We keep hearing from people who film house tours, weddings and skate halls. They want a small camera drone that they can fly indoors, an arm's length from someone. I'd like us to sell the frame for it: a ducted 3 inch FPV quadcopter frame, supplied with digital video gear. Buyers add motors, propellers, boards and battery. Think 2,000 a year at a middle price: not a toy, not a showpiece. They'll build and repair it at home with hex keys.

It should fit a 240 mm square bag compartment, 65 mm high before the battery goes on, and weigh no more than 200 g with the video gear. Motors pull up to 5 N each. The battery and an action camera put 2.5 N on top. It has to survive 100 N from a hand on the body or a landing on its nose, and 50 N knocks on whatever sticks out, without the blades touching anything.

It must take 76.2 mm propellers, motors with M2 holes on 9 or 12 mm circles, a strap up to 20 mm wide, and two boards with 20 x 20 mm M2 holes, each up to 30 x 25 mm and 7.5 mm high as mounted. The video transmitter is 44 x 38 x 14.5 mm and makes 9 W from a 14.8 V pack. Its USB port and card have to be reachable without opening the frame, and neither antenna port may run unloaded. We'll ship one antenna with an 11.8 mm cap and one 4.6 mm dipole; some buyers will swap the dipole for a second capped one. The camera is 20 mm wide with M2 threads in its sides. It should tilt by hand from level to 30° up, and stay there. We have printers, a laser, a small mill and an assembly bench, plus the usual outside moulders, machinists, sheet and laminate shops, board makers, foam converters and hardware stockists.

# The design

## What flying near people asks for

No hard edge of a guard may reach a person before something soft does, and a knock on a guard must not reach the blades. The load cases are 5 N up at each motor, 100 N on the body or nose, and 50 N on guards, camera and antennas. The video gear weighs about 51 g, so 149 g is left for the frame.

## Four circles and a spine

| Choice | Taken | Alternative | Why it loses |
|---|---|---|---|
| Rotor layout | 121.9 mm across, 95.2 mm along | 121.9 mm square | 27 mm longer over the guards, for room that the gear doesn't need |
| Structure | two flat plates on posts | one moulded frame | a large tool, and one cracked guard scraps everything |
| Boards | side by side under the transmitter | one stack | 2 × 7.5 + 14.5 = 29.5 mm high, against 22 mm |
| Plates | 2 mm FR4 | carbon laminate | stiffer and about 10 g lighter, but dearer; it conducts and shades the antennas |
| Ducts | PP | TPU | less than a tenth as stiff, so the wall bends into the blades |

The guards touch fore and aft and stand 26.7 mm apart across. Where the four circles fall away from each other there is a wide room in the middle. At the transmitter's ends it is still 41.7 mm wide, enough for the 38 mm case.

The height adds up to 25 mm between the plates: 8.5 for boards, 14.5 for the transmitter and 2 for the battery strap. Each board gets 33 × 28.5 mm.

## Thin arms, tied at both ends

Each motor pad has three 6 × 2 mm spokes: the arm, which widens to 10 mm at its root, and two that end under posts to the upper plate. Section modulus is 6 × 2² / 6 = 4 mm³, and 10 × 2² / 6 = 6.7 mm³ at the arm's root.

An arm alone would see 5 × 51.6 / 6.7 = 39 MPa, which is harmless. But at an even 6 mm of width it would lift 5 × 51.6³ / (3 × 22,000 × 4) = 2.6 mm, and the taper still leaves two thirds of that, 1.7 mm. Tied through the outer posts to the upper rings, it should lift about 0.5 mm, an estimate still to be tested.

The hard case is 50 N down on an outer post. If the lower plate took it all, the root of an even 6 mm arm, 73 mm away along the arm, would see 50 × 73 / 4 = 913 MPa, over twice FR4's strength of about 400. So the upper rings would have to carry most of it. I estimate that about 350 MPa, or 38%, would be left with their help, which is no real margin. That's why the arms widen towards their roots, and the duct notches with them. A stiffer arm also draws more of the load, at most 38 × 10 / (38 × 10 + 62 × 6) = 51%. Its root then sees 0.51 × 50 × 73 / 6.7 = 278 MPa, an estimate still to be tested. It leaves out twist: the post lies 37 mm beside the arm's axis, which at the same share adds 0.51 × 50 × 37 / 11.6 = 81 MPa of shear.

A hand on the spine bends the upper plate between the middle posts, 66 mm apart. At the waist 30.3 mm of width is left, so 100 × 66 / 4 / 20.2 = 82 MPa. On the ground the frame stands on its two ends and bends as a whole. Even if the upper plate carried that alone, between posts 135.8 mm apart, it would see 100 × 135.8 / 4 / 20.2 = 168 MPa.

## Keeping a knock off the blades

The duct bore is 79.6 mm at the lip and 80.2 mm at the foot, which leaves 1.7 to 2 mm round the propeller. The wall is 2 mm. A lip centres it in the upper ring with 0.1 mm of play, and two claws slide down the outer posts. Ribs every 40°, the claws and a hoop carry the foam.

The foam stands 3.1 mm beyond the upper rings and 1.6 mm beyond the lobes round the posts, so it meets a wall first. It also passes the knock to the duct. I estimate that 50 N midway between the posts leaves 0.9 mm of gap. The flanks beyond them are softer: in a bore 1 mm narrower, with 1.5 mm of gap, they would reach the blades at about 48 N. With 2 mm, at the foot, it takes 48 × 2 / 1.5 = 64 N, or just over 60 N, as the larger ring bends a little more. With the lip's 1.7 mm it's only 54 N, and the blades run between the two.

## Camera tilt

Two soft clips on the nose posts hold the camera, and its side screws squeeze each of them by 0.2 mm. I estimate 0.13 N m of friction, or 0.13 / 0.0175 = 7 N at the lens. The 8 g camera, even 10 mm off its pivot, needs under 0.001 N m. A harder glancing knock turns the camera.

The lower plate stops the case just past 11.5° down and 34° up. Near the top of its travel the lens rises to the level of the upper plate, which is notched there. The lens stays behind the chin bumper at every angle.

## Transmitter, antennas and wires

Two cradles on the middle posts hold the transmitter by its ends, over the boards. Its ports face the left side window, so an angled plug or the card goes in from outside. The open spine lets air past the 9 W case, but only in flight: it mustn't be left running on the bench. So it's a type that idles until the motors are armed and, only while they are disarmed, switches off before its case can burn a hand. The flight board tells it of the arming over the serial lines in its supply cable.

The tail block holds one antenna 45° up and the other 5° down. Both cups take the 11.8 mm cap, so the dipole can be swapped; until then it lies in the lower stem and loads the second port.

Three 1.8 mm motor leads lie side by side (5.4 mm) in a 9.7 × 2.5 mm gap over each arm, and the foam presses them onto it. The camera cable has slack for the tilt. Battery leads leave between the cradles' legs.

## Pieces at 2,000 kits a year

Printing 8,000 ducts a year would tie up printers for thousands of hours, so the plastic pieces are moulded, with 0.6° of draft on their walls.

| Piece | Count | Material | Process | What it asks of the shape |
|---|---|---|---|---|
| Bottom and top plate | 1 each | FR4 | drilled and routed | flat, rounded inner corners |
| Duct | 4 | PP | injection moulded | parted under the hoop |
| Foam band | 4 | closed-cell EVA foam | pressed in a mould | side halves clear the waist |
| Chin and tail bumper | 1 each | TPU | injection moulded | straight pull |
| Camera clip | 2 | TPU | injection moulded | one side pin |
| Cradle | 2 | TPU | injection moulded | barbs strip off the core |
| Tail block | 1 | TPU | injection moulded | three slides |
| Standoffs, M3 and M2 | 8 each | aluminium | bought | 25 mm long |
| Button screws, M3 and M2 | 16 and 18 | steel | bought | nylon patch against vibration |

The patch also keeps liquid thread lock away from the plastics.

## Building and repair

1. Put the bumpers under the bottom plate and screw on all posts from below. The buyer fits boards and motors here.
2. Push on the cradles and snap in the transmitter.
3. Screw the camera between its clips and push them down the nose posts.
4. Load the tail block, push it down the tail posts and plug in the antennas.
5. Slide on the ducts and stretch the foam over them.
6. Thread the strap, lay on the top plate and drive its 16 screws.

Taking those 16 out frees the ducts, camera, transmitter and antennas, with two key sizes.

## Against the brief

- **240 × 240 × 65 mm:** met; 217 × 201 × 58 mm, antenna holders included.
- **200 g:** missed. Plates 64, ducts 52, foam 16, posts 12, screws 12, soft parts 22 and video gear 51 make about 229 g. Carbon plates alone wouldn't close the gap. With aluminium screws too, about 229 − 10 − 8 = 211 g is left, and slimmer soft parts would hardly save the rest. Would about 230 g do?
- **5 N per motor:** met for strength, 39 MPa of about 400 in an arm alone; the lift is to be tested.
- **2.5 N on top, 100 N on the body:** met on the spine, at most 168 MPa at the waist; even doubled at the centre hole's edge, that's 336 of about 400.
- **100 N on the nose:** met in the plate. At its second window 30 mm² is left, so about 3.3 MPa of about 400. But on a flat floor the front guards, some 9 mm ahead of the bumper, land first with 50 N each, which is as open as the next point.
- **50 N on the guards, blades free:** not shown. The flanks take about 54 to 60 N before the gap closes, too close for an estimate without tolerances, and down on an outer post the arm's root sees 278 MPa of about 400, plus 81 MPa of shear from twist. The duct's tilt towards the blades must be worked out before release, and the duct's wall thickened or the arms widened if the gap closes. Both are to be tested.
- **50 N on the antenna holders:** to be tested. Held straight, a holder would see 50 × 29.5 / 86 = 17 MPa; the TPU bends far aside before that.
- **50 N on the camera:** to be tested. The clips' cheeks bear a straight blow, but with the camera tilted up it also pushes the clips down their posts, where only their grip holds them. A glancing knock moves the angle.
- **Tilt from level to 30°:** met, −11.5° to 34°. Holding in flight is to be tested.
- **Propellers, motors, boards and strap:** met, with a 79.6 mm bore, motor slots for 9 to 12 mm circles, 20 × 20 mm holes and 40 mm strap slots. Boards over 33 × 28.5 mm or motor leads much over 2 mm won't fit.
- **Ports reachable, both antenna ports loaded:** met, with an angled USB plug and tweezers for the card.
- **Cooling at 9 W:** to be tested in flight.
- **Hex keys only:** met for the frame's screws.
- **Middle price:** not costed; tools and pieces need quotes first.

The weight waits for your answer.

design.py (build123d, millimetres) builds the pieces and their assembly, and ends with product, the parts list, where each made piece names the folder of its shop programs. Its other words: bodies: what moves as one, the first standing still; joins: how the copies of a body hold; joints: a tree, each at 0 in the pose drawn; holds_by: the pair that keeps a setting, or hand, or load; stops: copies that meet at the end of a range; cables: drawn only; order: each copy with the way it comes from, and how far; show: about six seconds of the product at work; carries: the load of its use; yearly: how many are made in a year; spec: the ratings, loads, sizes and flows of such a product.

FILE: design.py
"""Ducted 3 inch FPV quadcopter frame, with its digital video unit, camera and antennas."""
from math import cos, hypot, radians, sin, tan

from build123d import *


# Layout. The nose points to -y, and +x is the aircraft's left; the kit is sold without motors, so the four pads stay bare.
WHEELBASE = 154.7
ARM_ANGLE = 38
PLATE = 2
POST_H = 25
SKID = 3.5  # bumper floor under the bottom plate
DECK = SKID + PLATE
CEILING = DECK + POST_H
ROOF = CEILING + PLATE
LEAD = 0.3  # lead-in chamfers
PLAY = 0.25  # a side, round what a moulding only locates
GRIP = 0.1  # a side, by which TPU is tight on what it holds
DRAFT, SHUT_DRAFT = 0.6, 3  # of moulded walls, and of openings where the mould's halves shut on each other

# Materials
LAMINATE = "FR4"
ELASTOMER = "TPU"  # black, Shore 95A, for bumpers and mounts; moulded, so without layer lines
DUCT_PLASTIC = "PP"

# Standoffs and screws
NOSE_POST = (13.7, -74.8)
MID_POST = (12.8, 33)
TAIL_POST = (12.2, 61)
POST_D, POST_THREAD, POST_PITCH = 5, 3, 0.5
RING_POST_D, RING_THREAD, RING_PITCH = 3.5, 2, 0.4  # under the foam
RING_POST_R = 43  # from the rotor's axis
THREAD_DEPTH = 6
BORE_DEPTH, DRILL_POINT = 8, 118
POST_EDGE = 0.05  # chamfers, as a share of the diameter
M3_CLEAR, M2_CLEAR = 3.2, 2.2
M3_HEAD = (5.7, 1.65, 2)  # ISO 7380: across, high, key
M2_HEAD = (3.5, 1.3, 1.3)
SCREW_L, SKID_SCREW_L = 6, 8
SLEEVE_D, SLEEVE_BORE = 7.8, POST_D - 2 * GRIP
SLEEVE_H = POST_H - 0.5  # so that the top plate bears on the posts and not on the sleeves

# Ducts and foam
DUCT_BORE = 79.6  # at the lip: 1.7 mm of tip gap round a 3 inch (76.2) propeller
DUCT_WALL, FOOT_WALL = 2, 1.3  # between its ribs; under its hoop, where it passes the bumpers
DUCT_RELIEF = 0.25  # under the top plate, which bears on the posts
DUCT_RIBS, DUCT_RIB_W = 9, 1.2  # the foam sits on them and on a hoop; the spine's sleeves meet it between two ribs, where it can give
DUCT_ROOT_R = 0.5  # where ribs and claws leave the wall
LIP_WALL, LIP_PLAY, LIP_LEAD = 0.9, 0.1, 1
CLAW_BORE, CLAW_WALL, CLAW_REACH = RING_POST_D - 0.1, 1.2, 0.8  # snug at its foot on a ring post, which it wraps this far past its axis
WIRE_WAY = 2.5  # over the whole width of the arm, for three motor leads of 1.8, which the foam presses on the arm
FOAM_Z, FOAM_H = 6.5, 23
FOAM_R, FOAM_WAIST = 47.6, 0.9  # at its edges, where it just meets its neighbour; how far the middle lies in
FOAM_BORE = 86  # a little under the duct's ribs, so that the ring holds by its stretch

# Top plate
RING_R = 44.5
RING_BORE = DUCT_BORE + 2 * (LIP_WALL + LIP_PLAY)
LOBE_R = 3
EAR_R = 3.6
CORNER_R, NOTCH_R = 1.2, 1.8
NOSE_NOTCH_Y, TAIL_NOTCH_Y = -63.5, 54
WAIST = (20.5, 9)  # corner of the side windows
FLARE = 11.5
BRIDGE_X, BRIDGE_W = 64.5, 16
STRAP_SLOT = (16, 40, 1.6)  # x, length, width; the builder threads the battery strap before closing the frame
CENTRE_HOLE = 7.5
TIE_HOLE, TIE_HOLE_D = (10, 26.3), 1.6
# Openings along the spine: the corners of the +x half as x, y, radius
CHEVRON = [(0, -60.2, 4), (11, -56.4, 1.2), (10.1, -53.9, 1.2), (0, -57.4, 3)]
SHIELD = [(4.8, -51, 3.5), (8.6, -34.2, 4)]
PENTAGON = [(5.2, -27, 4), (8.6, -17.5, 4), (0, -10.3, 4)]
KITE = [(4.6, 15, 4), (6.9, 29, 6), (0, 34, 4)]
CRESCENT = [(5.8, 39, 2.5), (9.3, 51.8, 1.2), (0, 44.3, 6)]

# Bottom plate
ARM_W, ARM_END = 6, 12  # the arm widens from the rotor's axis to the frame's centre, and is 10 wide at its root
SPOKES = (0, 120, 240)  # from the arm, which points at the frame's centre; all in one piece with the plate
PAD_R, PAD_CORNER = 11, 3
PAD_HOLE = 4.6
MOTOR_CIRCLES = (9, 12)  # M2 patterns of the 11 to 15 mm motor classes
MOTOR_TURN = 45  # the pattern stands askew to the arm
MOTOR_THRUST = 5  # newtons that the largest of them, a 1507 on four cells, pulls on its pad
# Two 20 x 20 M2 patterns: speed controller and flight board lie side by side under the video unit
STACK = 20
BOARD, BOARD_GAP = (33, 28.5, 8.5), 0.5  # room for each: across, along, high with its grommets and nuts; an oblong board lies crosswise
STACK_Y = (BOARD[1] + BOARD_GAP) / 2
NOSE = [(0, -84.5, 5), (18.8, -77, 2.5), (16.5, -62, 10)]
BELLY = [(16.5, -26, 6), (21, -14, 6), (21, 14, 6), (16.5, 26, 6)]
TAIL = [(15.6, 63, 4), (12, 67.5, 4), (9.3, 83.5, 2)]
BAY_WINDOWS = [(-66, 12, 9), (-45, 18, 22), (-STACK_Y, 14, 16), (STACK_Y, 14, 16), (44, 18, 20)]  # y, wide, long
WINDOW_R = 4

# Chin and tail bumpers
RIM, SOLE_EDGE = 2.2, 0.9
SOLE, LEDGE, BOSS_D = 1.5, 1.5, 9  # the floor is cored down to the sole, but for a ledge and the screws' bosses
CHIN_END, TAIL_END = -64, 56
HEAD_RECESS = (6.2, 2)

# Camera, 20 mm mounting width
CAMERA = (20, 21)
CAMERA_FACE, CAMERA_BACK = -6, 3  # along its axis, from the pivot
CAMERA_CAP = (18, 15, 9.4)  # wide, high, end
CAMERA_CORNER, CAMERA_EDGE = 2.5, 0.5
CAMERA_SEAM = 0.3  # groove behind the face plate
CASE_SCREW, CASE_SCREW_D, CASE_SCREW_SINK = (7.4, 7.9), 2.8, 1
CAMERA_RIBS, RIB_SETBACK = (7, 2.2), 1.2  # count, pitch; thickness of the face plate
GROOVE_W, GROOVE_DEPTH = 1.2, 0.8  # between cooling ribs
LENS_BOSS, LENS_BOSS_D, LENS_BOSS_TAPER = 5, 15.6, 10
LENS_D, LENS_FRONT, LENS_EDGE = 13.2, -17.5, 0.6
LENS_MOUTH, LENS_SINK, GLASS_D = 8, 1, 4
PIVOT_Y, PIVOT_Z = -63, DECK + 11.5
TILT = 26
TILT_DOWN, TILT_UP = -11.5, 34  # the case meets the bottom plate
CAMERA_THREAD = 4
CLIP_H, CLIP_T = 10, 3
CLIP_SQUEEZE = 0.2  # of the cheek under its screw

# Video unit and its cradles
UNIT = (38, 44, 14.5)  # its maker's sizes
UNIT_CORNER, UNIT_EDGE = 3, 1.2
UNIT_Z = DECK + BOARD[2]  # the boards lie below it, and the battery strap passes above
UNIT_RIBS = (13, 2.6, 28)  # count, pitch, length
SOCKET_X, SOCKET_Z = 6.5, 7
PLUG_D, PLUG_L, PLUG_PIN = 3.6, 7, (2.4, 2.6)  # MMCX
# The USB-C port and the microSD slot face the middle of the left side window, through which an angled plug and the card go in
USB_PORT, CARD_SLOT, PORT_DEPTH = (0, 3.8, 8.4, 2.6), (0, 7.4, 11.5, 1.2), 5  # y, z, wide, high
POWER_PORT, POWER_KEY = (11, 3.2), (4, 2.4)  # keyed eight-way socket for the supply and serial lines
CAMERA_PORT_X, POWER_PORT_X = -6.5, 2.5
CAMERA_CABLE_D, ANTENNA_LEAD_D = 2.4, 1.4
CABLE_SAG = (-3, -40, DECK + 11)  # slack for the camera's tilt
CRADLE_WALL, CRADLE_GAP, CRADLE_REACH, CRADLE_SILL = 1.5, 18, 7, 3
CRADLE_BARB, BARB_LAND = 0.8, 0.5  # snaps over the unit's chamfer
CRADLE_SLEEVE = 7.2

# Tail block and antennas
BLOCK_WEB, BLOCK_WALL = 6.5, 1.5
BLOCK_POCKET = (6, 4.6)  # cored from below on each side of the holders: x, wide
ANTENNAS = [(23, 45, 44.5, 4.5), (13, -5, 46, 1.5)]  # height at the tail posts, angle, reach of a cap's tip, how far behind that the cup ends
HOLDER_STEM, HOLDER_CUP = 8.4, 14.2  # octagons, across flats
HOLDER_ROOT = [(-17, 11), (1, 11), (3.5, 10.2), (9, 9.4)]  # the blend into the web: distance from the posts, across flats
HOOD_END = 1.5  # from the antenna's tip: the cup's three upper faces run on to here
LUG = (3.5, 0.7, 6)  # on the hood: wide, high, long
CUP_SHOULDER, CUP_FLOOR, CUP_EDGE = 3.5, 1, 0.3
ANTENNA_D, ANTENNA_EDGE = 11.8, 1.5
ANTENNA_HEAD, ANTENNA_STEM, ANTENNA_L = 15, 4.6, 38
# The lower cup stands open. The video unit's second port mustn't run unloaded, so a slim sleeve dipole lies in that holder's stem
DIPOLE_L = 24

ON_FLOOR = (Align.CENTER, Align.CENTER, Align.MIN)
HANGING = (Align.CENTER, Align.CENTER, Align.MAX)


def polar(r, angle):
    return r * cos(radians(angle)), r * sin(radians(angle))


def pair(x, y):
    return [(-x, y), (x, y)]


# Each rotor's own x points along its arm, at the frame's centre.
ROTORS = [Location(polar(WHEELBASE / 2, a), a + 180) for a in (-ARM_ANGLE, ARM_ANGLE, 180 - ARM_ANGLE, 180 + ARM_ANGLE)]
ROTOR_X, ROTOR_Y = polar(WHEELBASE / 2, ARM_ANGLE)
RING_POSTS = [tuple((rotor * Pos(polar(RING_POST_R, a))).position)[:2] for rotor in ROTORS for a in SPOKES[1:]]
MID_POSTS = pair(MID_POST[0], -MID_POST[1]) + pair(*MID_POST)
END_POSTS = pair(*NOSE_POST) + pair(*TAIL_POST)
POSTS = END_POSTS + MID_POSTS
DUCT_R = DUCT_BORE / 2 + DUCT_WALL
CLAW_R = RING_POST_R + CLAW_REACH
DUCT_H = ROOF - SKID
CRADLE_SEAT = UNIT_Z - DECK
BLOCK_FRONT = TAIL_POST[1] - SLEEVE_D / 2


def lean(depth, angle=DRAFT):
    """How far a drafted wall of that depth leans."""
    return depth * tan(radians(angle))


def symmetric(half):
    """A face from the corners (x, y, radius) of its +x half."""
    corners = half + [(-x, y, r) for x, y, r in reversed(half) if x]
    with BuildSketch() as shape:
        Polygon(*[(x, y) for x, y, _ in corners], align=None)
        for x, y, r in corners:
            if r:
                fillet(shape.vertices().sort_by_distance((x, y, 0))[0], r)
    return shape.sketch


def sharp_corners(sketch):
    """The vertices at which two edges don't run on smoothly."""
    found = []
    for vertex in sketch.vertices():
        at = Vector(vertex)
        a, b = [edge % end for edge in sketch.edges() for end in (0, 1) if (edge @ end - at).length < 1e-4]
        if a.cross(b).length > 0.01:
            found.append(vertex)
    return found


def rims(part, diameter):
    """The circular edges of that diameter."""
    return part.edges().filter_by(GeomType.CIRCLE).filter_by(lambda edge: abs(2 * edge.radius - diameter) < 1e-3)


def antenna_plane(height, angle, reach):
    """At the antenna's tip: z points outward along it, y downward."""
    way = Vector(0, *polar(1, angle))
    return Plane(Vector(0, TAIL_POST[1], height) + way * reach, x_dir=(1, 0, 0), z_dir=way)


def make_top_plate():
    (nose_x, nose_y), (tail_x, tail_y), (waist_x, waist_y) = NOSE_POST, TAIL_POST, WAIST
    spine = [(nose_x + EAR_R, nose_y), (nose_x + EAR_R, -ROTOR_Y), (waist_x + FLARE, -waist_y - FLARE), (waist_x, -waist_y),
             (waist_x, waist_y), (waist_x + FLARE, waist_y + FLARE), (nose_x + EAR_R, ROTOR_Y), (tail_x + EAR_R, tail_y)]
    with BuildPart() as plate:
        with BuildSketch() as plan:
            add(symmetric([(x, y, 0) for x, y in spine]))
            with Locations(ROTORS):
                Circle(RING_R)
            with Locations(pair(BRIDGE_X, 0)):
                Rectangle(BRIDGE_W, BRIDGE_W)
            with Locations(RING_POSTS):
                Circle(LOBE_R)
            with Locations(END_POSTS):
                Circle(EAR_R)
            # Notches over the camera and in front of the upper antenna
            with Locations((0, nose_y)):
                SlotOverall(2 * (NOSE_NOTCH_Y - nose_y), 2 * (nose_x - EAR_R), rotation=90, mode=Mode.SUBTRACT)
            with Locations((0, tail_y)):
                SlotOverall(2 * (tail_x - EAR_R), 2 * (tail_y - TAIL_NOTCH_Y), mode=Mode.SUBTRACT)
            fillet([v for v in sharp_corners(plan.sketch_local) if abs(v.X) < waist_x and v.Y < -ROTOR_Y], NOTCH_R)
            fillet(sharp_corners(plan.sketch_local), CORNER_R)
            with Locations(ROTORS):
                Circle(RING_BORE / 2, mode=Mode.SUBTRACT)
            for opening in (CHEVRON, SHIELD, PENTAGON, KITE, CRESCENT):
                add(symmetric(opening), mode=Mode.SUBTRACT)
            with Locations(pair(STRAP_SLOT[0], 0)):
                SlotOverall(*STRAP_SLOT[1:], rotation=90, mode=Mode.SUBTRACT)
        extrude(amount=PLATE)
        Hole(CENTRE_HOLE / 2)
        with Locations(POSTS):
            Hole(M3_CLEAR / 2)
        with Locations(RING_POSTS):
            Hole(M2_CLEAR / 2)
        with GridLocations(2 * TIE_HOLE[0], 2 * TIE_HOLE[1], 2, 2):
            Hole(TIE_HOLE_D / 2)
    return plate.part


def make_bottom_plate():
    small, large = MOTOR_CIRCLES
    with BuildSketch() as star:
        RegularPolygon(PAD_R, 6)
        fillet(star.vertices(), PAD_CORNER)
        Polygon((0, -ARM_W / 2), (WHEELBASE / 2, -ARM_END / 2), (WHEELBASE / 2, ARM_END / 2), (0, ARM_W / 2), align=None)
        for angle in SPOKES[1:]:
            with Locations(polar((RING_POST_R + LOBE_R) / 2, angle)):
                SlotOverall(RING_POST_R + LOBE_R, ARM_W, rotation=angle)
    with BuildPart() as plate:
        with BuildSketch() as plan:
            add(symmetric(NOSE + BELLY + TAIL))
            with Locations(ROTORS):
                add(star.sketch)
            fillet(sharp_corners(plan.sketch_local), 2 * CORNER_R)
            for y, wide, long in BAY_WINDOWS:
                with Locations((0, y)):
                    RectangleRounded(wide, long, WINDOW_R, mode=Mode.SUBTRACT)
            with Locations(ROTORS), PolarLocations((small + large) / 4, 4, start_angle=MOTOR_TURN):
                SlotCenterToCenter((large - small) / 2, M2_CLEAR, mode=Mode.SUBTRACT)
        extrude(amount=PLATE)
        with Locations(ROTORS):
            Hole(PAD_HOLE / 2)
        with Locations(POSTS):
            Hole(M3_CLEAR / 2)
        with Locations(RING_POSTS):
            Hole(M2_CLEAR / 2)
        with Locations((0, -STACK_Y), (0, STACK_Y)), GridLocations(STACK, STACK, 2, 2):
            Hole(M2_CLEAR / 2)
    return plate.part


def duct_notches():
    """Three notches straddle the spokes; the one over the arm is higher, for the motor's leads."""
    arm = ARM_W + (ARM_END - ARM_W) * DUCT_R / (WHEELBASE / 2)  # its width under the duct
    with BuildPart() as notches:
        for angle, spoke, high in zip(SPOKES, (arm, ARM_W, ARM_W), (PLATE + WIRE_WAY, PLATE, PLATE)):
            wide = spoke + 2 * PLAY
            with BuildSketch(Plane.YZ.rotated((0, 0, angle)).offset(DUCT_BORE / 2 - PLATE)):
                Trapezoid(wide + 2 * lean(high, SHUT_DRAFT), high, 90 - SHUT_DRAFT, align=(Align.CENTER, Align.MIN))
                Trapezoid(wide + 4 * LEAD, 1.5 * LEAD, 45, align=(Align.CENTER, Align.MIN))
            extrude(amount=RING_R - DUCT_BORE / 2 + 2 * PLATE)
    return notches.part


def claw_pin():
    """The room in a claw: drafted, but for two narrow flats that hold the post without play up to the blades' height"""
    with BuildPart() as pin:
        Cone(CLAW_BORE / 2, CLAW_BORE / 2 + lean(DUCT_H), DUCT_H, align=ON_FLOOR)
        Box(2 * RING_POST_D, RING_POST_D, DUCT_H, align=ON_FLOOR, mode=Mode.INTERSECT)
    return pin.part


def make_duct():
    """An even wall with a hoop and ribs for the foam. It slides down two ring posts, stands on their spokes, and its lip fits the top ring."""
    bore, lip = DUCT_BORE / 2, DUCT_BORE / 2 + LIP_WALL
    seat, shoulder = FOAM_Z - SKID, CEILING - DUCT_RELIEF - SKID
    high, claw = shoulder - PLATE, CLAW_BORE / 2 + CLAW_WALL
    foot, wall, hoop = bore + FOOT_WALL + lean(high), DUCT_R + lean(high), CLAW_R + lean(high)
    with BuildPart() as duct:
        # The claws, cut back to their reach, and the ribs
        with BuildSketch(Plane.XY.offset(PLATE)):
            for angle in SPOKES[1:]:
                with Locations(polar(RING_POST_R - claw, angle)):
                    SlotCenterToCenter(2 * claw, 2 * claw, rotation=angle)
        extrude(amount=high, taper=DRAFT)
        with BuildSketch(Plane.XZ):
            Polygon((lip, PLATE), (hoop, PLATE), (CLAW_R, shoulder), (lip, shoulder), align=None)
        revolve(axis=Axis.Z, mode=Mode.INTERSECT)
        with BuildSketch(Plane.XY.offset(PLATE)), PolarLocations(lip, DUCT_RIBS):
            Rectangle(FOAM_BORE / 2 + GRIP + lean(high) - lip, DUCT_RIB_W, align=(Align.MIN, Align.CENTER))
        extrude(amount=high, taper=DRAFT)
        with BuildSketch(Plane.XZ):
            Polygon((bore + lean(DUCT_H), 0), (foot - lean(PLATE), 0), (foot, PLATE), (hoop + GRIP, PLATE), (hoop + GRIP, seat), (wall, seat), (DUCT_R, shoulder),
                    (lip, shoulder), (lip, DUCT_H - LIP_LEAD), (lip - LEAD, DUCT_H), (bore, DUCT_H), align=None)
        revolve(axis=Axis.Z)
        panels = duct.faces().filter_by(GeomType.CONE).filter_by(lambda face: DUCT_R < hypot(face.center().X, face.center().Y) < wall)
        fillet(panels.edges().filter_by(lambda edge: seat + LEAD < edge.center().Z < shoulder - LEAD), DUCT_ROOT_R)
        with Locations([Location(polar(RING_POST_R, angle), angle) for angle in SPOKES[1:]]):
            add(claw_pin(), mode=Mode.SUBTRACT)
        add(duct_notches(), mode=Mode.SUBTRACT)
    return duct.part


def make_foam_band():
    """A closed ring with a slight waist, drawn unsqueezed: the ring posts press into it from inside, the spine's sleeves from outside."""
    inside = FOAM_BORE / 2
    with BuildPart() as band:
        with BuildSketch(Plane.XZ):
            with BuildLine():
                Polyline((FOAM_R, 0), (inside, 0), (inside, FOAM_H), (FOAM_R, FOAM_H))
                ThreePointArc((FOAM_R, 0), (FOAM_R - FOAM_WAIST, FOAM_H / 2), (FOAM_R, FOAM_H))
            make_face()
        revolve(axis=Axis.Z)
    return band.part


def standoff(outside, thread, pitch):
    """A stock round standoff, tapped from both ends."""
    r, major, core = outside / 2, thread / 2, (thread - pitch) / 2
    edge, point = POST_EDGE * outside, core / tan(radians(DRILL_POINT / 2))
    with BuildPart() as post:
        with BuildSketch(Plane.XZ):
            Polygon((major + edge, 0), (r - edge, 0), (r, edge), (r, POST_H / 2), (0, POST_H / 2), (0, BORE_DEPTH + point),
                    (core, BORE_DEPTH), (core, THREAD_DEPTH), (major, THREAD_DEPTH), (major, edge), align=None)
        revolve(axis=Axis.Z)
        mirror(about=Plane.XY.offset(POST_H / 2))
    return post.part


def make_standoff():
    return standoff(POST_D, POST_THREAD, POST_PITCH)


def make_ring_post():
    return standoff(RING_POST_D, RING_THREAD, RING_PITCH)


def bumper(post, end):
    """A tray round one end of the bottom plate, held by the two post screws there."""
    body = symmetric(NOSE + BELLY + TAIL)
    with BuildPart() as tray:
        with BuildSketch(Plane.XY.offset(SOLE_EDGE), mode=Mode.PRIVATE) as plan:
            add(offset(body, RIM, mode=Mode.PRIVATE))
            split(bisect_by=Plane((0, end, 0), z_dir=(0, end, 0)))
        extrude(plan.sketch, DECK - SOLE_EDGE, dir=(0, 0, 1), taper=DRAFT)
        extrude(plan.sketch, SOLE_EDGE, dir=(0, 0, -1), taper=45)
        extrude(Pos(0, 0, SKID) * offset(body, PLAY, mode=Mode.PRIVATE), PLATE, dir=(0, 0, 1), mode=Mode.SUBTRACT)
        chamfer(tray.edges().group_by(Axis.Z)[-1], LEAD)
        with BuildSketch(Plane.XY.offset(SOLE)):
            add(offset(plan.sketch_local, -RIM - LEDGE, mode=Mode.PRIVATE))
            with Locations(pair(*post)):
                Circle(BOSS_D / 2, mode=Mode.SUBTRACT)
        extrude(amount=SKID - SOLE, dir=(0, 0, 1), mode=Mode.SUBTRACT)
        with Locations([Plane((x, y, 0), z_dir=(0, 0, -1)) for x, y in pair(*post)]):
            CounterBoreHole(M3_CLEAR / 2, HEAD_RECESS[0] / 2, HEAD_RECESS[1])
    return tray.part


def make_chin_bumper():
    return bumper(NOSE_POST, CHIN_END)


def make_tail_bumper():
    return bumper(TAIL_POST, TAIL_END)


def make_camera_clip():
    """About its post, at the pivot's height: a sleeve and a cheek for the camera. The right one is the left one turned over."""
    cheek, reach = CAMERA[0] / 2 - NOSE_POST[0], PIVOT_Y - NOSE_POST[1]
    with BuildPart() as clip:
        with BuildSketch():
            Circle(SLEEVE_D / 2)
            with Locations((cheek, 0)):
                Rectangle(CLIP_T, reach + CLIP_H, align=(Align.MIN, Align.MIN))
            split(bisect_by=Plane.YZ.offset(cheek))
        extrude(amount=CLIP_H / 2, taper=DRAFT)
        mirror(about=Plane.XY)
        with BuildSketch(Plane.YZ):
            Rectangle(2 * reach, CLIP_H)
            with Locations((reach, 0)):
                Circle(CLIP_H / 2)
        extrude(amount=SLEEVE_D, both=True, mode=Mode.INTERSECT)
        Hole(SLEEVE_BORE / 2)
        chamfer(rims(clip, SLEEVE_BORE), LEAD)
        with Locations(Plane((0, reach, 0), z_dir=(1, 0, 0))):
            Hole(M2_CLEAR / 2)
    return clip.part


def cradle_gap():
    """The opening in a cradle's end wall, above its sill, for plugs and cables."""
    with BuildPart() as gap:
        with BuildSketch(Plane((0, UNIT[1] / 2, CRADLE_SEAT + CRADLE_SILL))):
            Rectangle(CRADLE_GAP, CRADLE_REACH)
        extrude(amount=SLEEVE_H - CRADLE_SEAT - CRADLE_SILL, taper=-SHUT_DRAFT)
    return gap.part


def make_cradle():
    """A tray for one end of the video unit, carried above the boards by two sleeves"""
    wide, long, high = UNIT
    top, deep = Plane.XY.offset(SLEEVE_H), SLEEVE_H - CRADLE_SEAT + CRADLE_WALL
    edge = CRADLE_SEAT + high - UNIT_EDGE
    pocket = [(CRADLE_SEAT, GRIP + lean(high)), (edge, GRIP), (edge + CRADLE_BARB - GRIP, CRADLE_BARB),
              (edge + CRADLE_BARB + BARB_LAND, CRADLE_BARB), (SLEEVE_H, -LEAD)]  # height, and how far inside the unit's outline
    with BuildPart() as cradle:
        with BuildSketch(top):
            RectangleRounded(wide + 2 * CRADLE_WALL, long + 2 * CRADLE_WALL, UNIT_CORNER + CRADLE_WALL)
            split(bisect_by=Plane((0, long / 2 - CRADLE_REACH, 0), z_dir=(0, 1, 0)))
            with Locations(pair(MID_POST[0], long / 2)):
                Rectangle(CRADLE_WALL + lean(deep), MID_POST[1] - long / 2, align=(Align.CENTER, Align.MIN))
        extrude(amount=-deep, taper=DRAFT)
        for z, inset in pocket:
            with BuildSketch(Plane.XY.offset(z)):
                RectangleRounded(wide - 2 * inset, long - 2 * inset, UNIT_CORNER - inset)
        loft(ruled=True, mode=Mode.SUBTRACT)
        add(cradle_gap(), mode=Mode.SUBTRACT)
        # The boards' room: what is left of the floor is a ledge under each side of the unit
        Box(BOARD[0], 2 * MID_POST[1], CRADLE_SEAT, align=ON_FLOOR, mode=Mode.SUBTRACT)
        with Locations(pair(*MID_POST)):
            Cone(CRADLE_SLEEVE / 2 - lean(SLEEVE_H), CRADLE_SLEEVE / 2, SLEEVE_H, align=ON_FLOOR)
            Hole(SLEEVE_BORE / 2)
        chamfer(rims(cradle, SLEEVE_BORE).group_by(Axis.Z)[0], LEAD)
    return cradle.part


def holder_bore(height, angle, reach, out=0):
    """The room in an antenna holder, from `out` beyond the cap's tip to the block's front. It grips cap and stem, and lets the plug pass."""
    tip = antenna_plane(height, angle, reach)
    seat, neck = -ANTENNA_HEAD, -ANTENNA_HEAD - CUP_SHOULDER
    end = -reach - (SLEEVE_D / 2 + LEAD) / cos(radians(angle)) - ANTENNA_STEM / 2 * abs(tan(radians(angle)))
    cup, stem = ANTENNA_D / 2 - GRIP, ANTENNA_STEM / 2
    mouth = cup + lean(ANTENNA_HEAD)
    with BuildPart() as bore:
        with BuildSketch(Plane(tip.origin, x_dir=tip.x_dir, z_dir=-tip.y_dir)):
            Polygon((0, out), (0, end), (stem - lean(neck - end), end), (stem, neck), (cup, seat), (mouth, -HOOD_END - LEAD),
                    (mouth + LEAD, -HOOD_END), (mouth + LEAD, out), align=None)
        revolve(axis=Axis(tip.origin, tip.z_dir))
    return bore.part


def tail_block_body():
    """Two sleeves and a web, with a holder for each antenna, before they are cored. The faces lean away from the middle plane."""
    post_x, post_y = TAIL_POST
    seat, neck = -ANTENNA_HEAD, -ANTENNA_HEAD - CUP_SHOULDER
    with BuildPart() as base:
        with BuildSketch(Plane.XY.offset(DECK)):
            with Locations(pair(*TAIL_POST)):
                Circle(SLEEVE_D / 2)
            with Locations((0, BLOCK_FRONT)):
                Rectangle(2 * post_x, BLOCK_WEB, align=(Align.CENTER, Align.MIN))
        extrude(amount=SLEEVE_H)
        with BuildSketch(Plane.YZ):
            with Locations((BLOCK_FRONT, DECK)):
                Rectangle(2 * SLEEVE_D, SLEEVE_H, align=(Align.MIN, Align.MIN))
        extrude(amount=post_x + SLEEVE_D, both=True, taper=DRAFT, mode=Mode.INTERSECT)
    with BuildPart() as block:
        for height, angle, reach, proud in ANTENNAS:
            tip = antenna_plane(height, angle, reach)
            for at, flats in (*[(out - reach, flats) for out, flats in HOLDER_ROOT], (neck - CUP_FLOOR, HOLDER_STEM), (seat - CUP_FLOOR, HOLDER_CUP),
                              (-HOOD_END - 3 * CUP_EDGE, HOLDER_CUP), (-HOOD_END, HOLDER_CUP - CUP_EDGE)):
                with BuildSketch(tip.offset(at)):
                    RegularPolygon(flats / 2, 8, major_radius=False, rotation=22.5)
            loft(ruled=True)
            with Locations(tip.location * Pos(0, -HOLDER_CUP / 2, -HOOD_END - 3 * CUP_EDGE)):
                Box(LUG[0], 2 * LUG[1], LUG[2], align=HANGING)
            with Locations(tip.location * Pos(0, -HOLDER_CUP / 4, -proud)):
                Box(2 * HOLDER_CUP, HOLDER_CUP, proud, align=(Align.CENTER, Align.MIN, Align.MIN), mode=Mode.SUBTRACT)
        split(bisect_by=Plane((0, BLOCK_FRONT + LEAD, 0), z_dir=(0, 1, 0)))
        add(base.part)
    return block.part


def make_tail_block():
    with BuildPart() as block:
        add(tail_block_body())
        for holder in ANTENNAS:
            add(holder_bore(*holder[:3]), mode=Mode.SUBTRACT)
        add(block_pins(), mode=Mode.SUBTRACT)
    return block.part


def block_pins():
    """What is cored from under the tail block: the sleeves' bores with their lead-ins, and two pockets in the web."""
    bore, (pocket_x, wide) = SLEEVE_BORE / 2, BLOCK_POCKET
    with BuildPart() as pin:
        with BuildSketch(Plane.XZ):
            Polygon((0, -LEAD), (bore + 3 * LEAD, -LEAD), (bore, 2 * LEAD), (bore, POST_H), (0, POST_H), align=None)
        revolve(axis=Axis.Z)
    with BuildPart() as pins:
        with Locations([(x, y, DECK) for x, y in pair(*TAIL_POST)]):
            add(pin.part)
        with BuildSketch(Plane.XY.offset(DECK - LEAD)):
            with Locations(pair(pocket_x, BLOCK_FRONT + BLOCK_WEB / 2)):
                RectangleRounded(wide, BLOCK_WEB - 2 * BLOCK_WALL, CORNER_R)
        extrude(amount=SLEEVE_H - BLOCK_WALL, taper=DRAFT)
    return pins.part


def button_screw(thread, length, head):
    across, high, key = head
    with BuildPart() as screw:
        with BuildSketch(Plane.XZ):
            with BuildLine():
                Polyline((0.7 * key, high), (0, high), (0, -length), (0.4 * thread, -length), (thread / 2, 0.1 * thread - length),
                         (thread / 2, 0), (across / 2, 0), (across / 2, 0.2 * high))
                RadiusArc((across / 2, 0.2 * high), (0.7 * key, high), -0.55 * across)
            make_face()
        revolve(axis=Axis.Z)
        with BuildSketch(Plane.XY.offset(high)):
            RegularPolygon(key / 2, 6, major_radius=False)
        extrude(amount=-0.65 * high, mode=Mode.SUBTRACT)
    return screw.part


def make_post_screw():
    return button_screw(POST_THREAD, SCREW_L, M3_HEAD)


def make_bumper_screw():
    return button_screw(POST_THREAD, SKID_SCREW_L, M3_HEAD)


def make_small_screw():
    return button_screw(RING_THREAD, SCREW_L, M2_HEAD)


def make_camera():
    """About its pivot, looking along -y."""
    wide, high = CAMERA
    face = Plane.XZ.offset(-CAMERA_FACE)
    with BuildPart() as camera:
        with BuildSketch(face):
            RectangleRounded(wide, high, CAMERA_CORNER)
        extrude(amount=CAMERA_FACE - CAMERA_BACK)
        chamfer(camera.edges().group_by(Axis.Y)[0], CAMERA_EDGE)
        with BuildSketch(face.offset(-RIB_SETBACK)):
            Rectangle(wide, high)
            RectangleRounded(wide - 2 * CAMERA_SEAM, high - 2 * CAMERA_SEAM, CAMERA_CORNER - CAMERA_SEAM, mode=Mode.SUBTRACT)
        extrude(amount=-CAMERA_SEAM, mode=Mode.SUBTRACT)
        with BuildSketch(Plane.XZ.offset(-CAMERA_BACK)):
            RectangleRounded(*CAMERA_CAP[:2], CAMERA_CORNER)
        extrude(amount=CAMERA_BACK - CAMERA_CAP[2])
        with BuildSketch(face):
            Circle(LENS_BOSS_D / 2)
        extrude(amount=LENS_BOSS, taper=LENS_BOSS_TAPER)
        with Locations((0, CAMERA_FACE + RIB_SETBACK, high / 2)), GridLocations(CAMERA_RIBS[1], 0, CAMERA_RIBS[0], 1):
            Box(GROOVE_W, high, 2 * GROOVE_DEPTH, align=(Align.CENTER, Align.MIN, Align.CENTER), mode=Mode.SUBTRACT)
        with Locations(face), Locations(pair(*CASE_SCREW)):
            Hole(CASE_SCREW_D / 2, CASE_SCREW_SINK)
        with Locations(Plane.YZ.offset(wide / 2), Plane.ZY.offset(wide / 2)):
            Hole(RING_THREAD / 2, CAMERA_THREAD)
    return camera.part


def make_lens():
    r, back, floor = LENS_D / 2, CAMERA_FACE - LENS_BOSS, LENS_FRONT + LENS_SINK
    with BuildPart() as lens:
        with BuildSketch():
            with BuildLine():
                Polyline((0, LENS_FRONT + LEAD), (0, back), (r, back), (r, LENS_FRONT + LENS_EDGE), (r - LENS_EDGE, LENS_FRONT),
                         (LENS_MOUTH / 2, LENS_FRONT), (LENS_MOUTH / 2 - LENS_EDGE, floor), (GLASS_D / 2, floor))
                TangentArc((0, LENS_FRONT + LEAD), (GLASS_D / 2, floor), tangent=(1, 0))
            make_face()
        revolve(axis=Axis.Y)
    return lens.part


def make_case_screw():
    high = CASE_SCREW_SINK - PLAY
    with BuildPart() as screw:
        Cylinder(CASE_SCREW_D / 2, high, align=ON_FLOOR)
        with BuildSketch(Plane.XY.offset(high)):
            RegularPolygon(M2_HEAD[2] / 2, 6)
        extrude(amount=-high / 2, mode=Mode.SUBTRACT)
    return screw.part


def make_video_unit():
    wide, long, high = UNIT
    count, pitch, rib_l = UNIT_RIBS
    with BuildPart() as unit:
        with BuildSketch():
            RectangleRounded(wide, long, UNIT_CORNER)
        extrude(amount=high)
        chamfer(unit.edges().group_by(Axis.Z)[-1], UNIT_EDGE)
        with Locations((0, 0, high)), GridLocations(pitch, 0, count, 1):
            Box(GROOVE_W, rib_l, 2 * GROOVE_DEPTH, mode=Mode.SUBTRACT)
        with Locations([(side * wide / 2, 0, high - row * pitch) for side in (-1, 1) for row in (1, 2)]):
            Box(2 * GROOVE_DEPTH, rib_l, GROOVE_W, mode=Mode.SUBTRACT)
        with BuildSketch(Plane.YZ.offset(wide / 2)):
            with Locations(USB_PORT[:2]):
                SlotOverall(*USB_PORT[2:])
            with Locations(CARD_SLOT[:2]):
                Rectangle(*CARD_SLOT[2:])
        extrude(amount=-PORT_DEPTH, mode=Mode.SUBTRACT)
        with BuildSketch(Plane.XZ.offset(long / 2)):
            with Locations((POWER_PORT_X, SOCKET_Z)):
                Rectangle(*POWER_PORT)
                Rectangle(*POWER_KEY, align=(Align.CENTER, Align.MIN))
        extrude(amount=-PORT_DEPTH, mode=Mode.SUBTRACT)
        with Locations([Plane((x, y, SOCKET_Z), z_dir=(0, 1, 0)) for x, y in pair(SOCKET_X, long / 2)]):
            Hole(PLUG_PIN[0] / 2, PLUG_PIN[1] + LEAD)
    return unit.part


def make_antenna_plug():
    with BuildPart() as plug:
        Cylinder(PLUG_D / 2, PLUG_L, align=ON_FLOOR)
        Cylinder(PLUG_PIN[0] / 2, PLUG_PIN[1], align=HANGING)
        chamfer(rims(plug, PLUG_PIN[0]).sort_by(Axis.Z)[0], LEAD)
    return plug.part


def make_antenna():
    """The head, its tip at the origin; the stem leaves along -z."""
    head, stem, neck = ANTENNA_D / 2, ANTENNA_STEM / 2, -ANTENNA_HEAD - CUP_SHOULDER
    with BuildPart() as antenna:
        with BuildSketch(Plane.XZ) as section:
            Polygon((0, 0), (0, neck), (stem + PLAY, neck), (head, -ANTENNA_HEAD - PLAY), (head, 0), align=None)
            fillet(section.vertices().sort_by_distance((head, 0, 0))[0], ANTENNA_EDGE)
        revolve(axis=Axis.Z)
    return antenna.part


def make_antenna_stem():
    """The jacketed length of the lead, behind the head"""
    with BuildPart() as stem:
        with BuildSketch(Plane.XY.offset(-ANTENNA_L)):
            Circle(ANTENNA_STEM / 2)
        extrude(amount=ANTENNA_L - ANTENNA_HEAD - CUP_SHOULDER)
        chamfer(stem.edges().sort_by(Axis.Z)[0], 2 * LEAD)
    return stem.part


def make_dipole():
    """A jacketed sleeve dipole, in the frame of its holder: its round tip lies just above the bottom of the cup"""
    with BuildPart() as dipole:
        with BuildSketch(Plane.XY.offset(-ANTENNA_HEAD - DIPOLE_L)):
            Circle(ANTENNA_STEM / 2)
        extrude(amount=DIPOLE_L)
        fillet(dipole.edges().sort_by(Axis.Z)[-1], ANTENNA_EDGE)
        chamfer(dipole.edges().sort_by(Axis.Z)[0], 2 * LEAD)
    return dipole.part


if __name__ == "__main__":
    post_screw, bumper_screw, small_screw = make_post_screw(), make_bumper_screw(), make_small_screw()
    duct, band, post, ring_post = make_duct(), make_foam_band(), make_standoff(), make_ring_post()
    cradle, clip, case_screw, plug = make_cradle(), make_camera_clip(), make_case_screw(), make_antenna_plug()
    upper, lower = [antenna_plane(*holder[:3]).location for holder in ANTENNAS]
    pivot_x = CAMERA[0] / 2 + CLIP_T - CLIP_SQUEEZE
    camera_place = Location((0, PIVOT_Y, PIVOT_Z), (-TILT, 0, 0))
    from_below = Rot(180, 0, 0)
    assembly = Compound(children=[
        Location((0, 0, SKID)) * make_bottom_plate(),  # Bottom plate-1
        Location((0, 0, CEILING)) * make_top_plate(),  # Top plate-1
        Location() * make_chin_bumper(),  # Chin bumper-1
        Location() * make_tail_bumper(),  # Tail bumper-1
        Location() * make_tail_block(),  # Tail block-1
        *[Pos(0, 0, SKID) * rotor * duct for rotor in ROTORS],  # Duct
        *[Pos(0, 0, FOAM_Z) * rotor * band for rotor in ROTORS],  # Foam band
        *[Pos(x, y, DECK) * post for x, y in POSTS],  # Standoff
        *[Pos(x, y, DECK) * ring_post for x, y in RING_POSTS],  # Ring post
        *[Pos(x, y, ROOF) * post_screw for x, y in POSTS],  # Post screw
        *[Pos(x, y, SKID) * from_below * post_screw for x, y in MID_POSTS],  # Post screw
        *[Pos(x, y, HEAD_RECESS[1]) * from_below * bumper_screw for x, y in END_POSTS],  # Bumper screw
        *[Pos(x, y, ROOF) * small_screw for x, y in RING_POSTS],  # Ring screw
        *[Pos(x, y, SKID) * from_below * small_screw for x, y in RING_POSTS],  # Ring screw
        *[Location((x, y, PIVOT_Z), (0, turn, 0)) * clip for (x, y), turn in zip(pair(*NOSE_POST), (180, 0))],  # Camera clip
        camera_place * make_camera(),  # Camera-1
        camera_place * make_lens(),  # Camera lens-1
        *[camera_place * Location((x, CAMERA_FACE + CASE_SCREW_SINK, z), (90, 0, 0)) * case_screw for x, z in pair(*CASE_SCREW)],  # Camera case screw
        *[camera_place * Location((side * pivot_x, 0, 0), (0, side * 90, 0)) * small_screw for side in (-1, 1)],  # Pivot screw
        Location((0, 0, UNIT_Z)) * make_video_unit(),  # Video unit-1
        *[Location((0, 0, DECK), turn) * cradle for turn in (180, 0)],  # Cradle
        *[Location((x, y, UNIT_Z + SOCKET_Z), (-90, 0, 0)) * plug for x, y in pair(SOCKET_X, UNIT[1] / 2)],  # Antenna plug
        upper * make_antenna(),  # Antenna-1
        upper * make_antenna_stem(),  # Antenna stem-1
        lower * make_dipole(),  # Dipole antenna-1
    ])


def copies(name, *numbers):
    return [f"{name}-{n}" for n in numbers]


def on_camera(y):
    """A point on the camera's axis, that far behind its pivot."""
    return [0, PIVOT_Y + polar(y, -TILT)[0], PIVOT_Z + polar(y, -TILT)[1]]


def antenna_lead(holder, start, x):
    tip = antenna_plane(*holder[:3])
    inward = list(-tip.z_dir)
    return {"d": ANTENNA_LEAD_D, "finish": "black rubber", "through": [
        ["frame", list(tip.origin - tip.z_dir * start), inward],
        ["frame", list(tip.origin - tip.z_dir * (holder[2] + SLEEVE_D / 2)), inward],
        ["frame", [x, UNIT[1] / 2 + PLUG_L, UNIT_Z + SOCKET_Z], [0, -1, 0]]]}


def m3_screw(length):
    return {"bought": f"ISO7380 M3x{length} {LOCKED}", "material": "steel", "finish": "gold"}


def m2_screw(finish):
    return {"bought": f"button head socket screw M2x{SCREW_L} {LOCKED}", "material": "steel", "finish": finish, "grams": 0.18,
            "threads": [{"male": True, "d": RING_THREAD, "pitch": RING_PITCH, "from": [0, 0, 0], "to": [0, 0, -SCREW_L]}]}


def stock_post(outside, thread, pitch, colour, grams):
    return {"bought": f"round aluminium standoff M{thread} x {POST_H}, female-female, outside {outside}", "material": "aluminium",
            "finish": f"{colour} anodised", "grams": grams,
            "threads": [{"male": False, "d": thread, "pitch": pitch, "from": [0, 0, end], "to": [0, 0, abs(end - THREAD_DEPTH)]} for end in (0, POST_H)]}


def moulded(folder, material=ELASTOMER):
    return {"folder": folder, "material": material, "finish": "#26262b plastic"}


def routed(folder):
    return {"folder": folder, "material": LAMINATE, "finish": "#434346 plastic"}


HAND, KNOCK = 100, 50  # newtons: on the frame, and on what stands out of it
LOCKED = "with nylon patch"  # the rotors shake every screw; a dry patch leaves the plastics alone
CAMERA_UNIT = "digital FPV camera, 20 mm mount, fed by its cable"
ANTENNA_UNIT = "5.8 GHz antenna with lead and MMCX plug"
ABOVE, BELOW = {"from": [0, 0, 1], "travel": 40}, {"from": [0, 0, -1], "travel": 15}
CAMERA_PARTS = ["Camera-1", "Camera lens-1", *copies("Camera case screw", 1, 2)]

product = {
    "name": "Ducted 3 inch FPV quadcopter frame",
    "yearly": 2000,
    "pieces": {
        "Bottom plate": routed("bottom_plate"),
        "Top plate": routed("top_plate"),
        "Duct": moulded("duct", DUCT_PLASTIC),
        "Chin bumper": moulded("chin_bumper"),
        "Tail bumper": moulded("tail_bumper"),
        "Tail block": moulded("tail_block"),
        "Camera clip": moulded("camera_clip"),
        "Cradle": moulded("cradle"),
        "Foam band": {"folder": "foam_band", "material": "foam", "finish": "#2b2a29 foam"},
        "Standoff": stock_post(POST_D, POST_THREAD, POST_PITCH, "gold", 1.0),
        "Ring post": stock_post(RING_POST_D, RING_THREAD, RING_PITCH, "black", 0.53),
        "Post screw": m3_screw(SCREW_L),
        "Bumper screw": m3_screw(SKID_SCREW_L),
        "Ring screw": m2_screw("gold"),
        "Pivot screw": m2_screw("blackened steel"),
        "Camera": {"bought": CAMERA_UNIT, "material": "aluminium", "finish": "aluminium", "grams": 6.2, "threads": [
            {"male": False, "d": RING_THREAD, "pitch": RING_PITCH, "from": [side * CAMERA[0] / 2, 0, 0], "to": [side * (CAMERA[0] / 2 - CAMERA_THREAD), 0, 0]} for side in (-1, 1)]},
        "Camera lens": {"bought": CAMERA_UNIT, "material": "glass", "finish": "black plastic", "grams": 1.9},  # barrel and glass as one
        "Camera case screw": {"bought": CAMERA_UNIT, "material": "steel", "finish": "blackened steel", "grams": 0.03},
        "Video unit": {"bought": "digital video transmitter 44 x 38 x 14.5, 7.4 to 17.6 V, 9 W, idles until armed, cuts out when hot only while disarmed", "material": "aluminium", "finish": "aluminium", "grams": 37.6},
        "Antenna": {"bought": ANTENNA_UNIT, "material": "ABS", "finish": "#38383c plastic", "grams": 2.6},
        "Antenna stem": {"bought": ANTENNA_UNIT, "material": "rubber", "finish": "black rubber", "grams": 0.7},
        "Dipole antenna": {"bought": "5.8 GHz sleeve dipole with lead and MMCX plug", "material": "ABS", "finish": "black plastic", "grams": 1.2},
        "Antenna plug": {"bought": "MMCX plug, straight, on the antenna's lead", "material": "brass", "finish": "gold", "grams": 0.45},
    },
    "bodies": {"frame": ["Bottom plate-1"], "camera": [*CAMERA_PARTS, *copies("Pivot screw", 1, 2)]},
    "joins": [
        *[[f"Foam band-{n}", f"Duct-{n}", "press"] for n in (1, 2, 3, 4)],  # a ring holds by its stretch
        *[[f"Camera clip-{n}", f"Standoff-{n}", "press"] for n in (1, 2)],
        *[["Tail block-1", f"Standoff-{n}", "press"] for n in (3, 4)],
        *[[f"Cradle-{(n - 3) // 2}", f"Standoff-{n}", "press"] for n in (5, 6, 7, 8)],
        *[["Video unit-1", f"Cradle-{n}", "snap"] for n in (1, 2)],
        ["Antenna stem-1", "Tail block-1", "press"],
        ["Dipole antenna-1", "Tail block-1", "press"],
        *[[f"Antenna plug-{n}", "Video unit-1", "press"] for n in (1, 2)],  # an MMCX plug snaps in by a spring ring of its own
    ],
    "joints": [{"name": "camera tilt", "type": "hinge", "on": "frame", "moves": "camera", "at": on_camera(0), "axis": [-1, 0, 0],
                "range": [TILT_DOWN - TILT, TILT_UP - TILT], "holds_by": ["Camera clip-2", "Camera-1"]}],  # the right clip holds as much
    "stops": [{"joint": "camera tilt", "at": end - TILT, "between": ["Camera-1", "Bottom plate-1"]} for end in (TILT_DOWN, TILT_UP)],
    # Supply: 7.4 to 17.6 V at about 0.6 A from the builder's four cell pack, through the video unit's keyed eight-way socket, where the frame's wiring ends.
    # each antenna has its own coaxial lead.
    # Motors, speed controller, flight board and battery are not part of the kit.
    "cables": [
        {"d": CAMERA_CABLE_D, "finish": "black rubber", "through": [
            ["camera", on_camera(CAMERA_CAP[2]), [0, *polar(1, -TILT)]],
            ["frame", CABLE_SAG, [-0.3, 1, 0.3]],
            ["frame", [CAMERA_PORT_X, -UNIT[1] / 2, UNIT_Z + SOCKET_Z], [0, 1, 0]]]},
        antenna_lead(ANTENNAS[0], ANTENNA_L, -SOCKET_X),
        antenna_lead(ANTENNAS[1], ANTENNA_HEAD + DIPOLE_L, SOCKET_X),
    ],
    "order": [
        {"put": ["Bottom plate-1"]},
        {"put": ["Chin bumper-1", "Tail bumper-1"], **BELOW},
        {"put": copies("Standoff", *range(1, 9)), **ABOVE},
        {"put": copies("Bumper screw", 1, 2, 3, 4) + copies("Post screw", 9, 10, 11, 12), **BELOW},
        {"put": copies("Ring post", *range(1, 9)), **ABOVE},
        {"put": copies("Ring screw", *range(9, 17)), **BELOW},
        {"put": copies("Cradle", 1, 2), **ABOVE},
        {"put": ["Video unit-1"], **ABOVE},
        {"group": "eye", "steps": [
            {"put": CAMERA_PARTS},
            *[{"put": [f"{name}-{n}"], "from": [side, 0, 0], "travel": 15} for n, side in ((1, -1), (2, 1)) for name in ("Camera clip", "Pivot screw")]]},
        {"put": ["@eye"], **ABOVE},
        {"group": "tail", "steps": [
            {"put": ["Tail block-1"]},
            *[{"put": names, "from": [0, *polar(1, holder[1])], "travel": 45}
              for names, holder in zip((["Antenna-1", "Antenna stem-1"], ["Dipole antenna-1"]), ANTENNAS)]]},
        {"put": ["@tail"], **ABOVE},
        {"put": copies("Antenna plug", 1, 2), "from": [0, 1, 0], "travel": 6},  # each hangs on its lead, and went through its holder ahead of the antenna
        {"put": copies("Duct", 1, 2, 3, 4), **ABOVE},
        *[{"put": copies("Foam band", *diagonal), **ABOVE} for diagonal in ((1, 3), (2, 4))],
        {"put": ["Top plate-1"], **ABOVE},
        {"put": copies("Post screw", *range(1, 9)) + copies("Ring screw", *range(1, 9)), **ABOVE},
    ],
    "show": [
        {"move": {"camera tilt": -TILT}, "seconds": 1.5},
        {"move": {"camera tilt": TILT_UP - TILT}, "seconds": 1.5},
        {"move": {"camera tilt": TILT_DOWN - TILT}, "seconds": 1.5},
        {"move": {"camera tilt": 0}, "seconds": 1.5},
    ],
    "carries": [{"on": ["Top plate-1"], "newtons": 2.5}],  # a four cell pack and an action camera on the spine
    "spec": {"grams": 229, "size": [217, None, None], "volts": 14.8, "watts": 9, "mates": [["Bottom plate-1", f"holes {STACK}"]],
             "loads": [{"on": "Bottom plate-1", "newtons": MOTOR_THRUST, "way": [0, 0, 1], "at": [ROTOR_X, -ROTOR_Y, DECK]},
                       {"on": "Top plate-1", "newtons": HAND, "way": [0, 0, -1], "at": [0, -CENTRE_HOLE, ROOF]},
                       {"on": "Top plate-1", "newtons": KNOCK, "way": [0, 1, 0], "at": [ROTOR_X, -ROTOR_Y - RING_R, CEILING]},
                       {"on": "Duct-1", "newtons": KNOCK, "way": [*polar(-1, -ARM_ANGLE), 0], "at": [*polar(WHEELBASE / 2 + DUCT_R, -ARM_ANGLE), FOAM_Z + FOAM_H / 2]},
                       {"on": "Chin bumper-1", "newtons": HAND, "way": [0, 1, 0], "at": [0, NOSE[0][1], SKID]},
                       {"on": "Camera lens-1", "newtons": KNOCK, "way": [0, *polar(1, -TILT)], "at": on_camera(LENS_FRONT)},
                       *[{"on": "Tail block-1", "newtons": KNOCK, "way": [1, 0, 0], "at": list(antenna_plane(*holder[:3]).offset(-ANTENNA_HEAD / 2).origin)}
                         for holder in ANTENNAS]]},
}
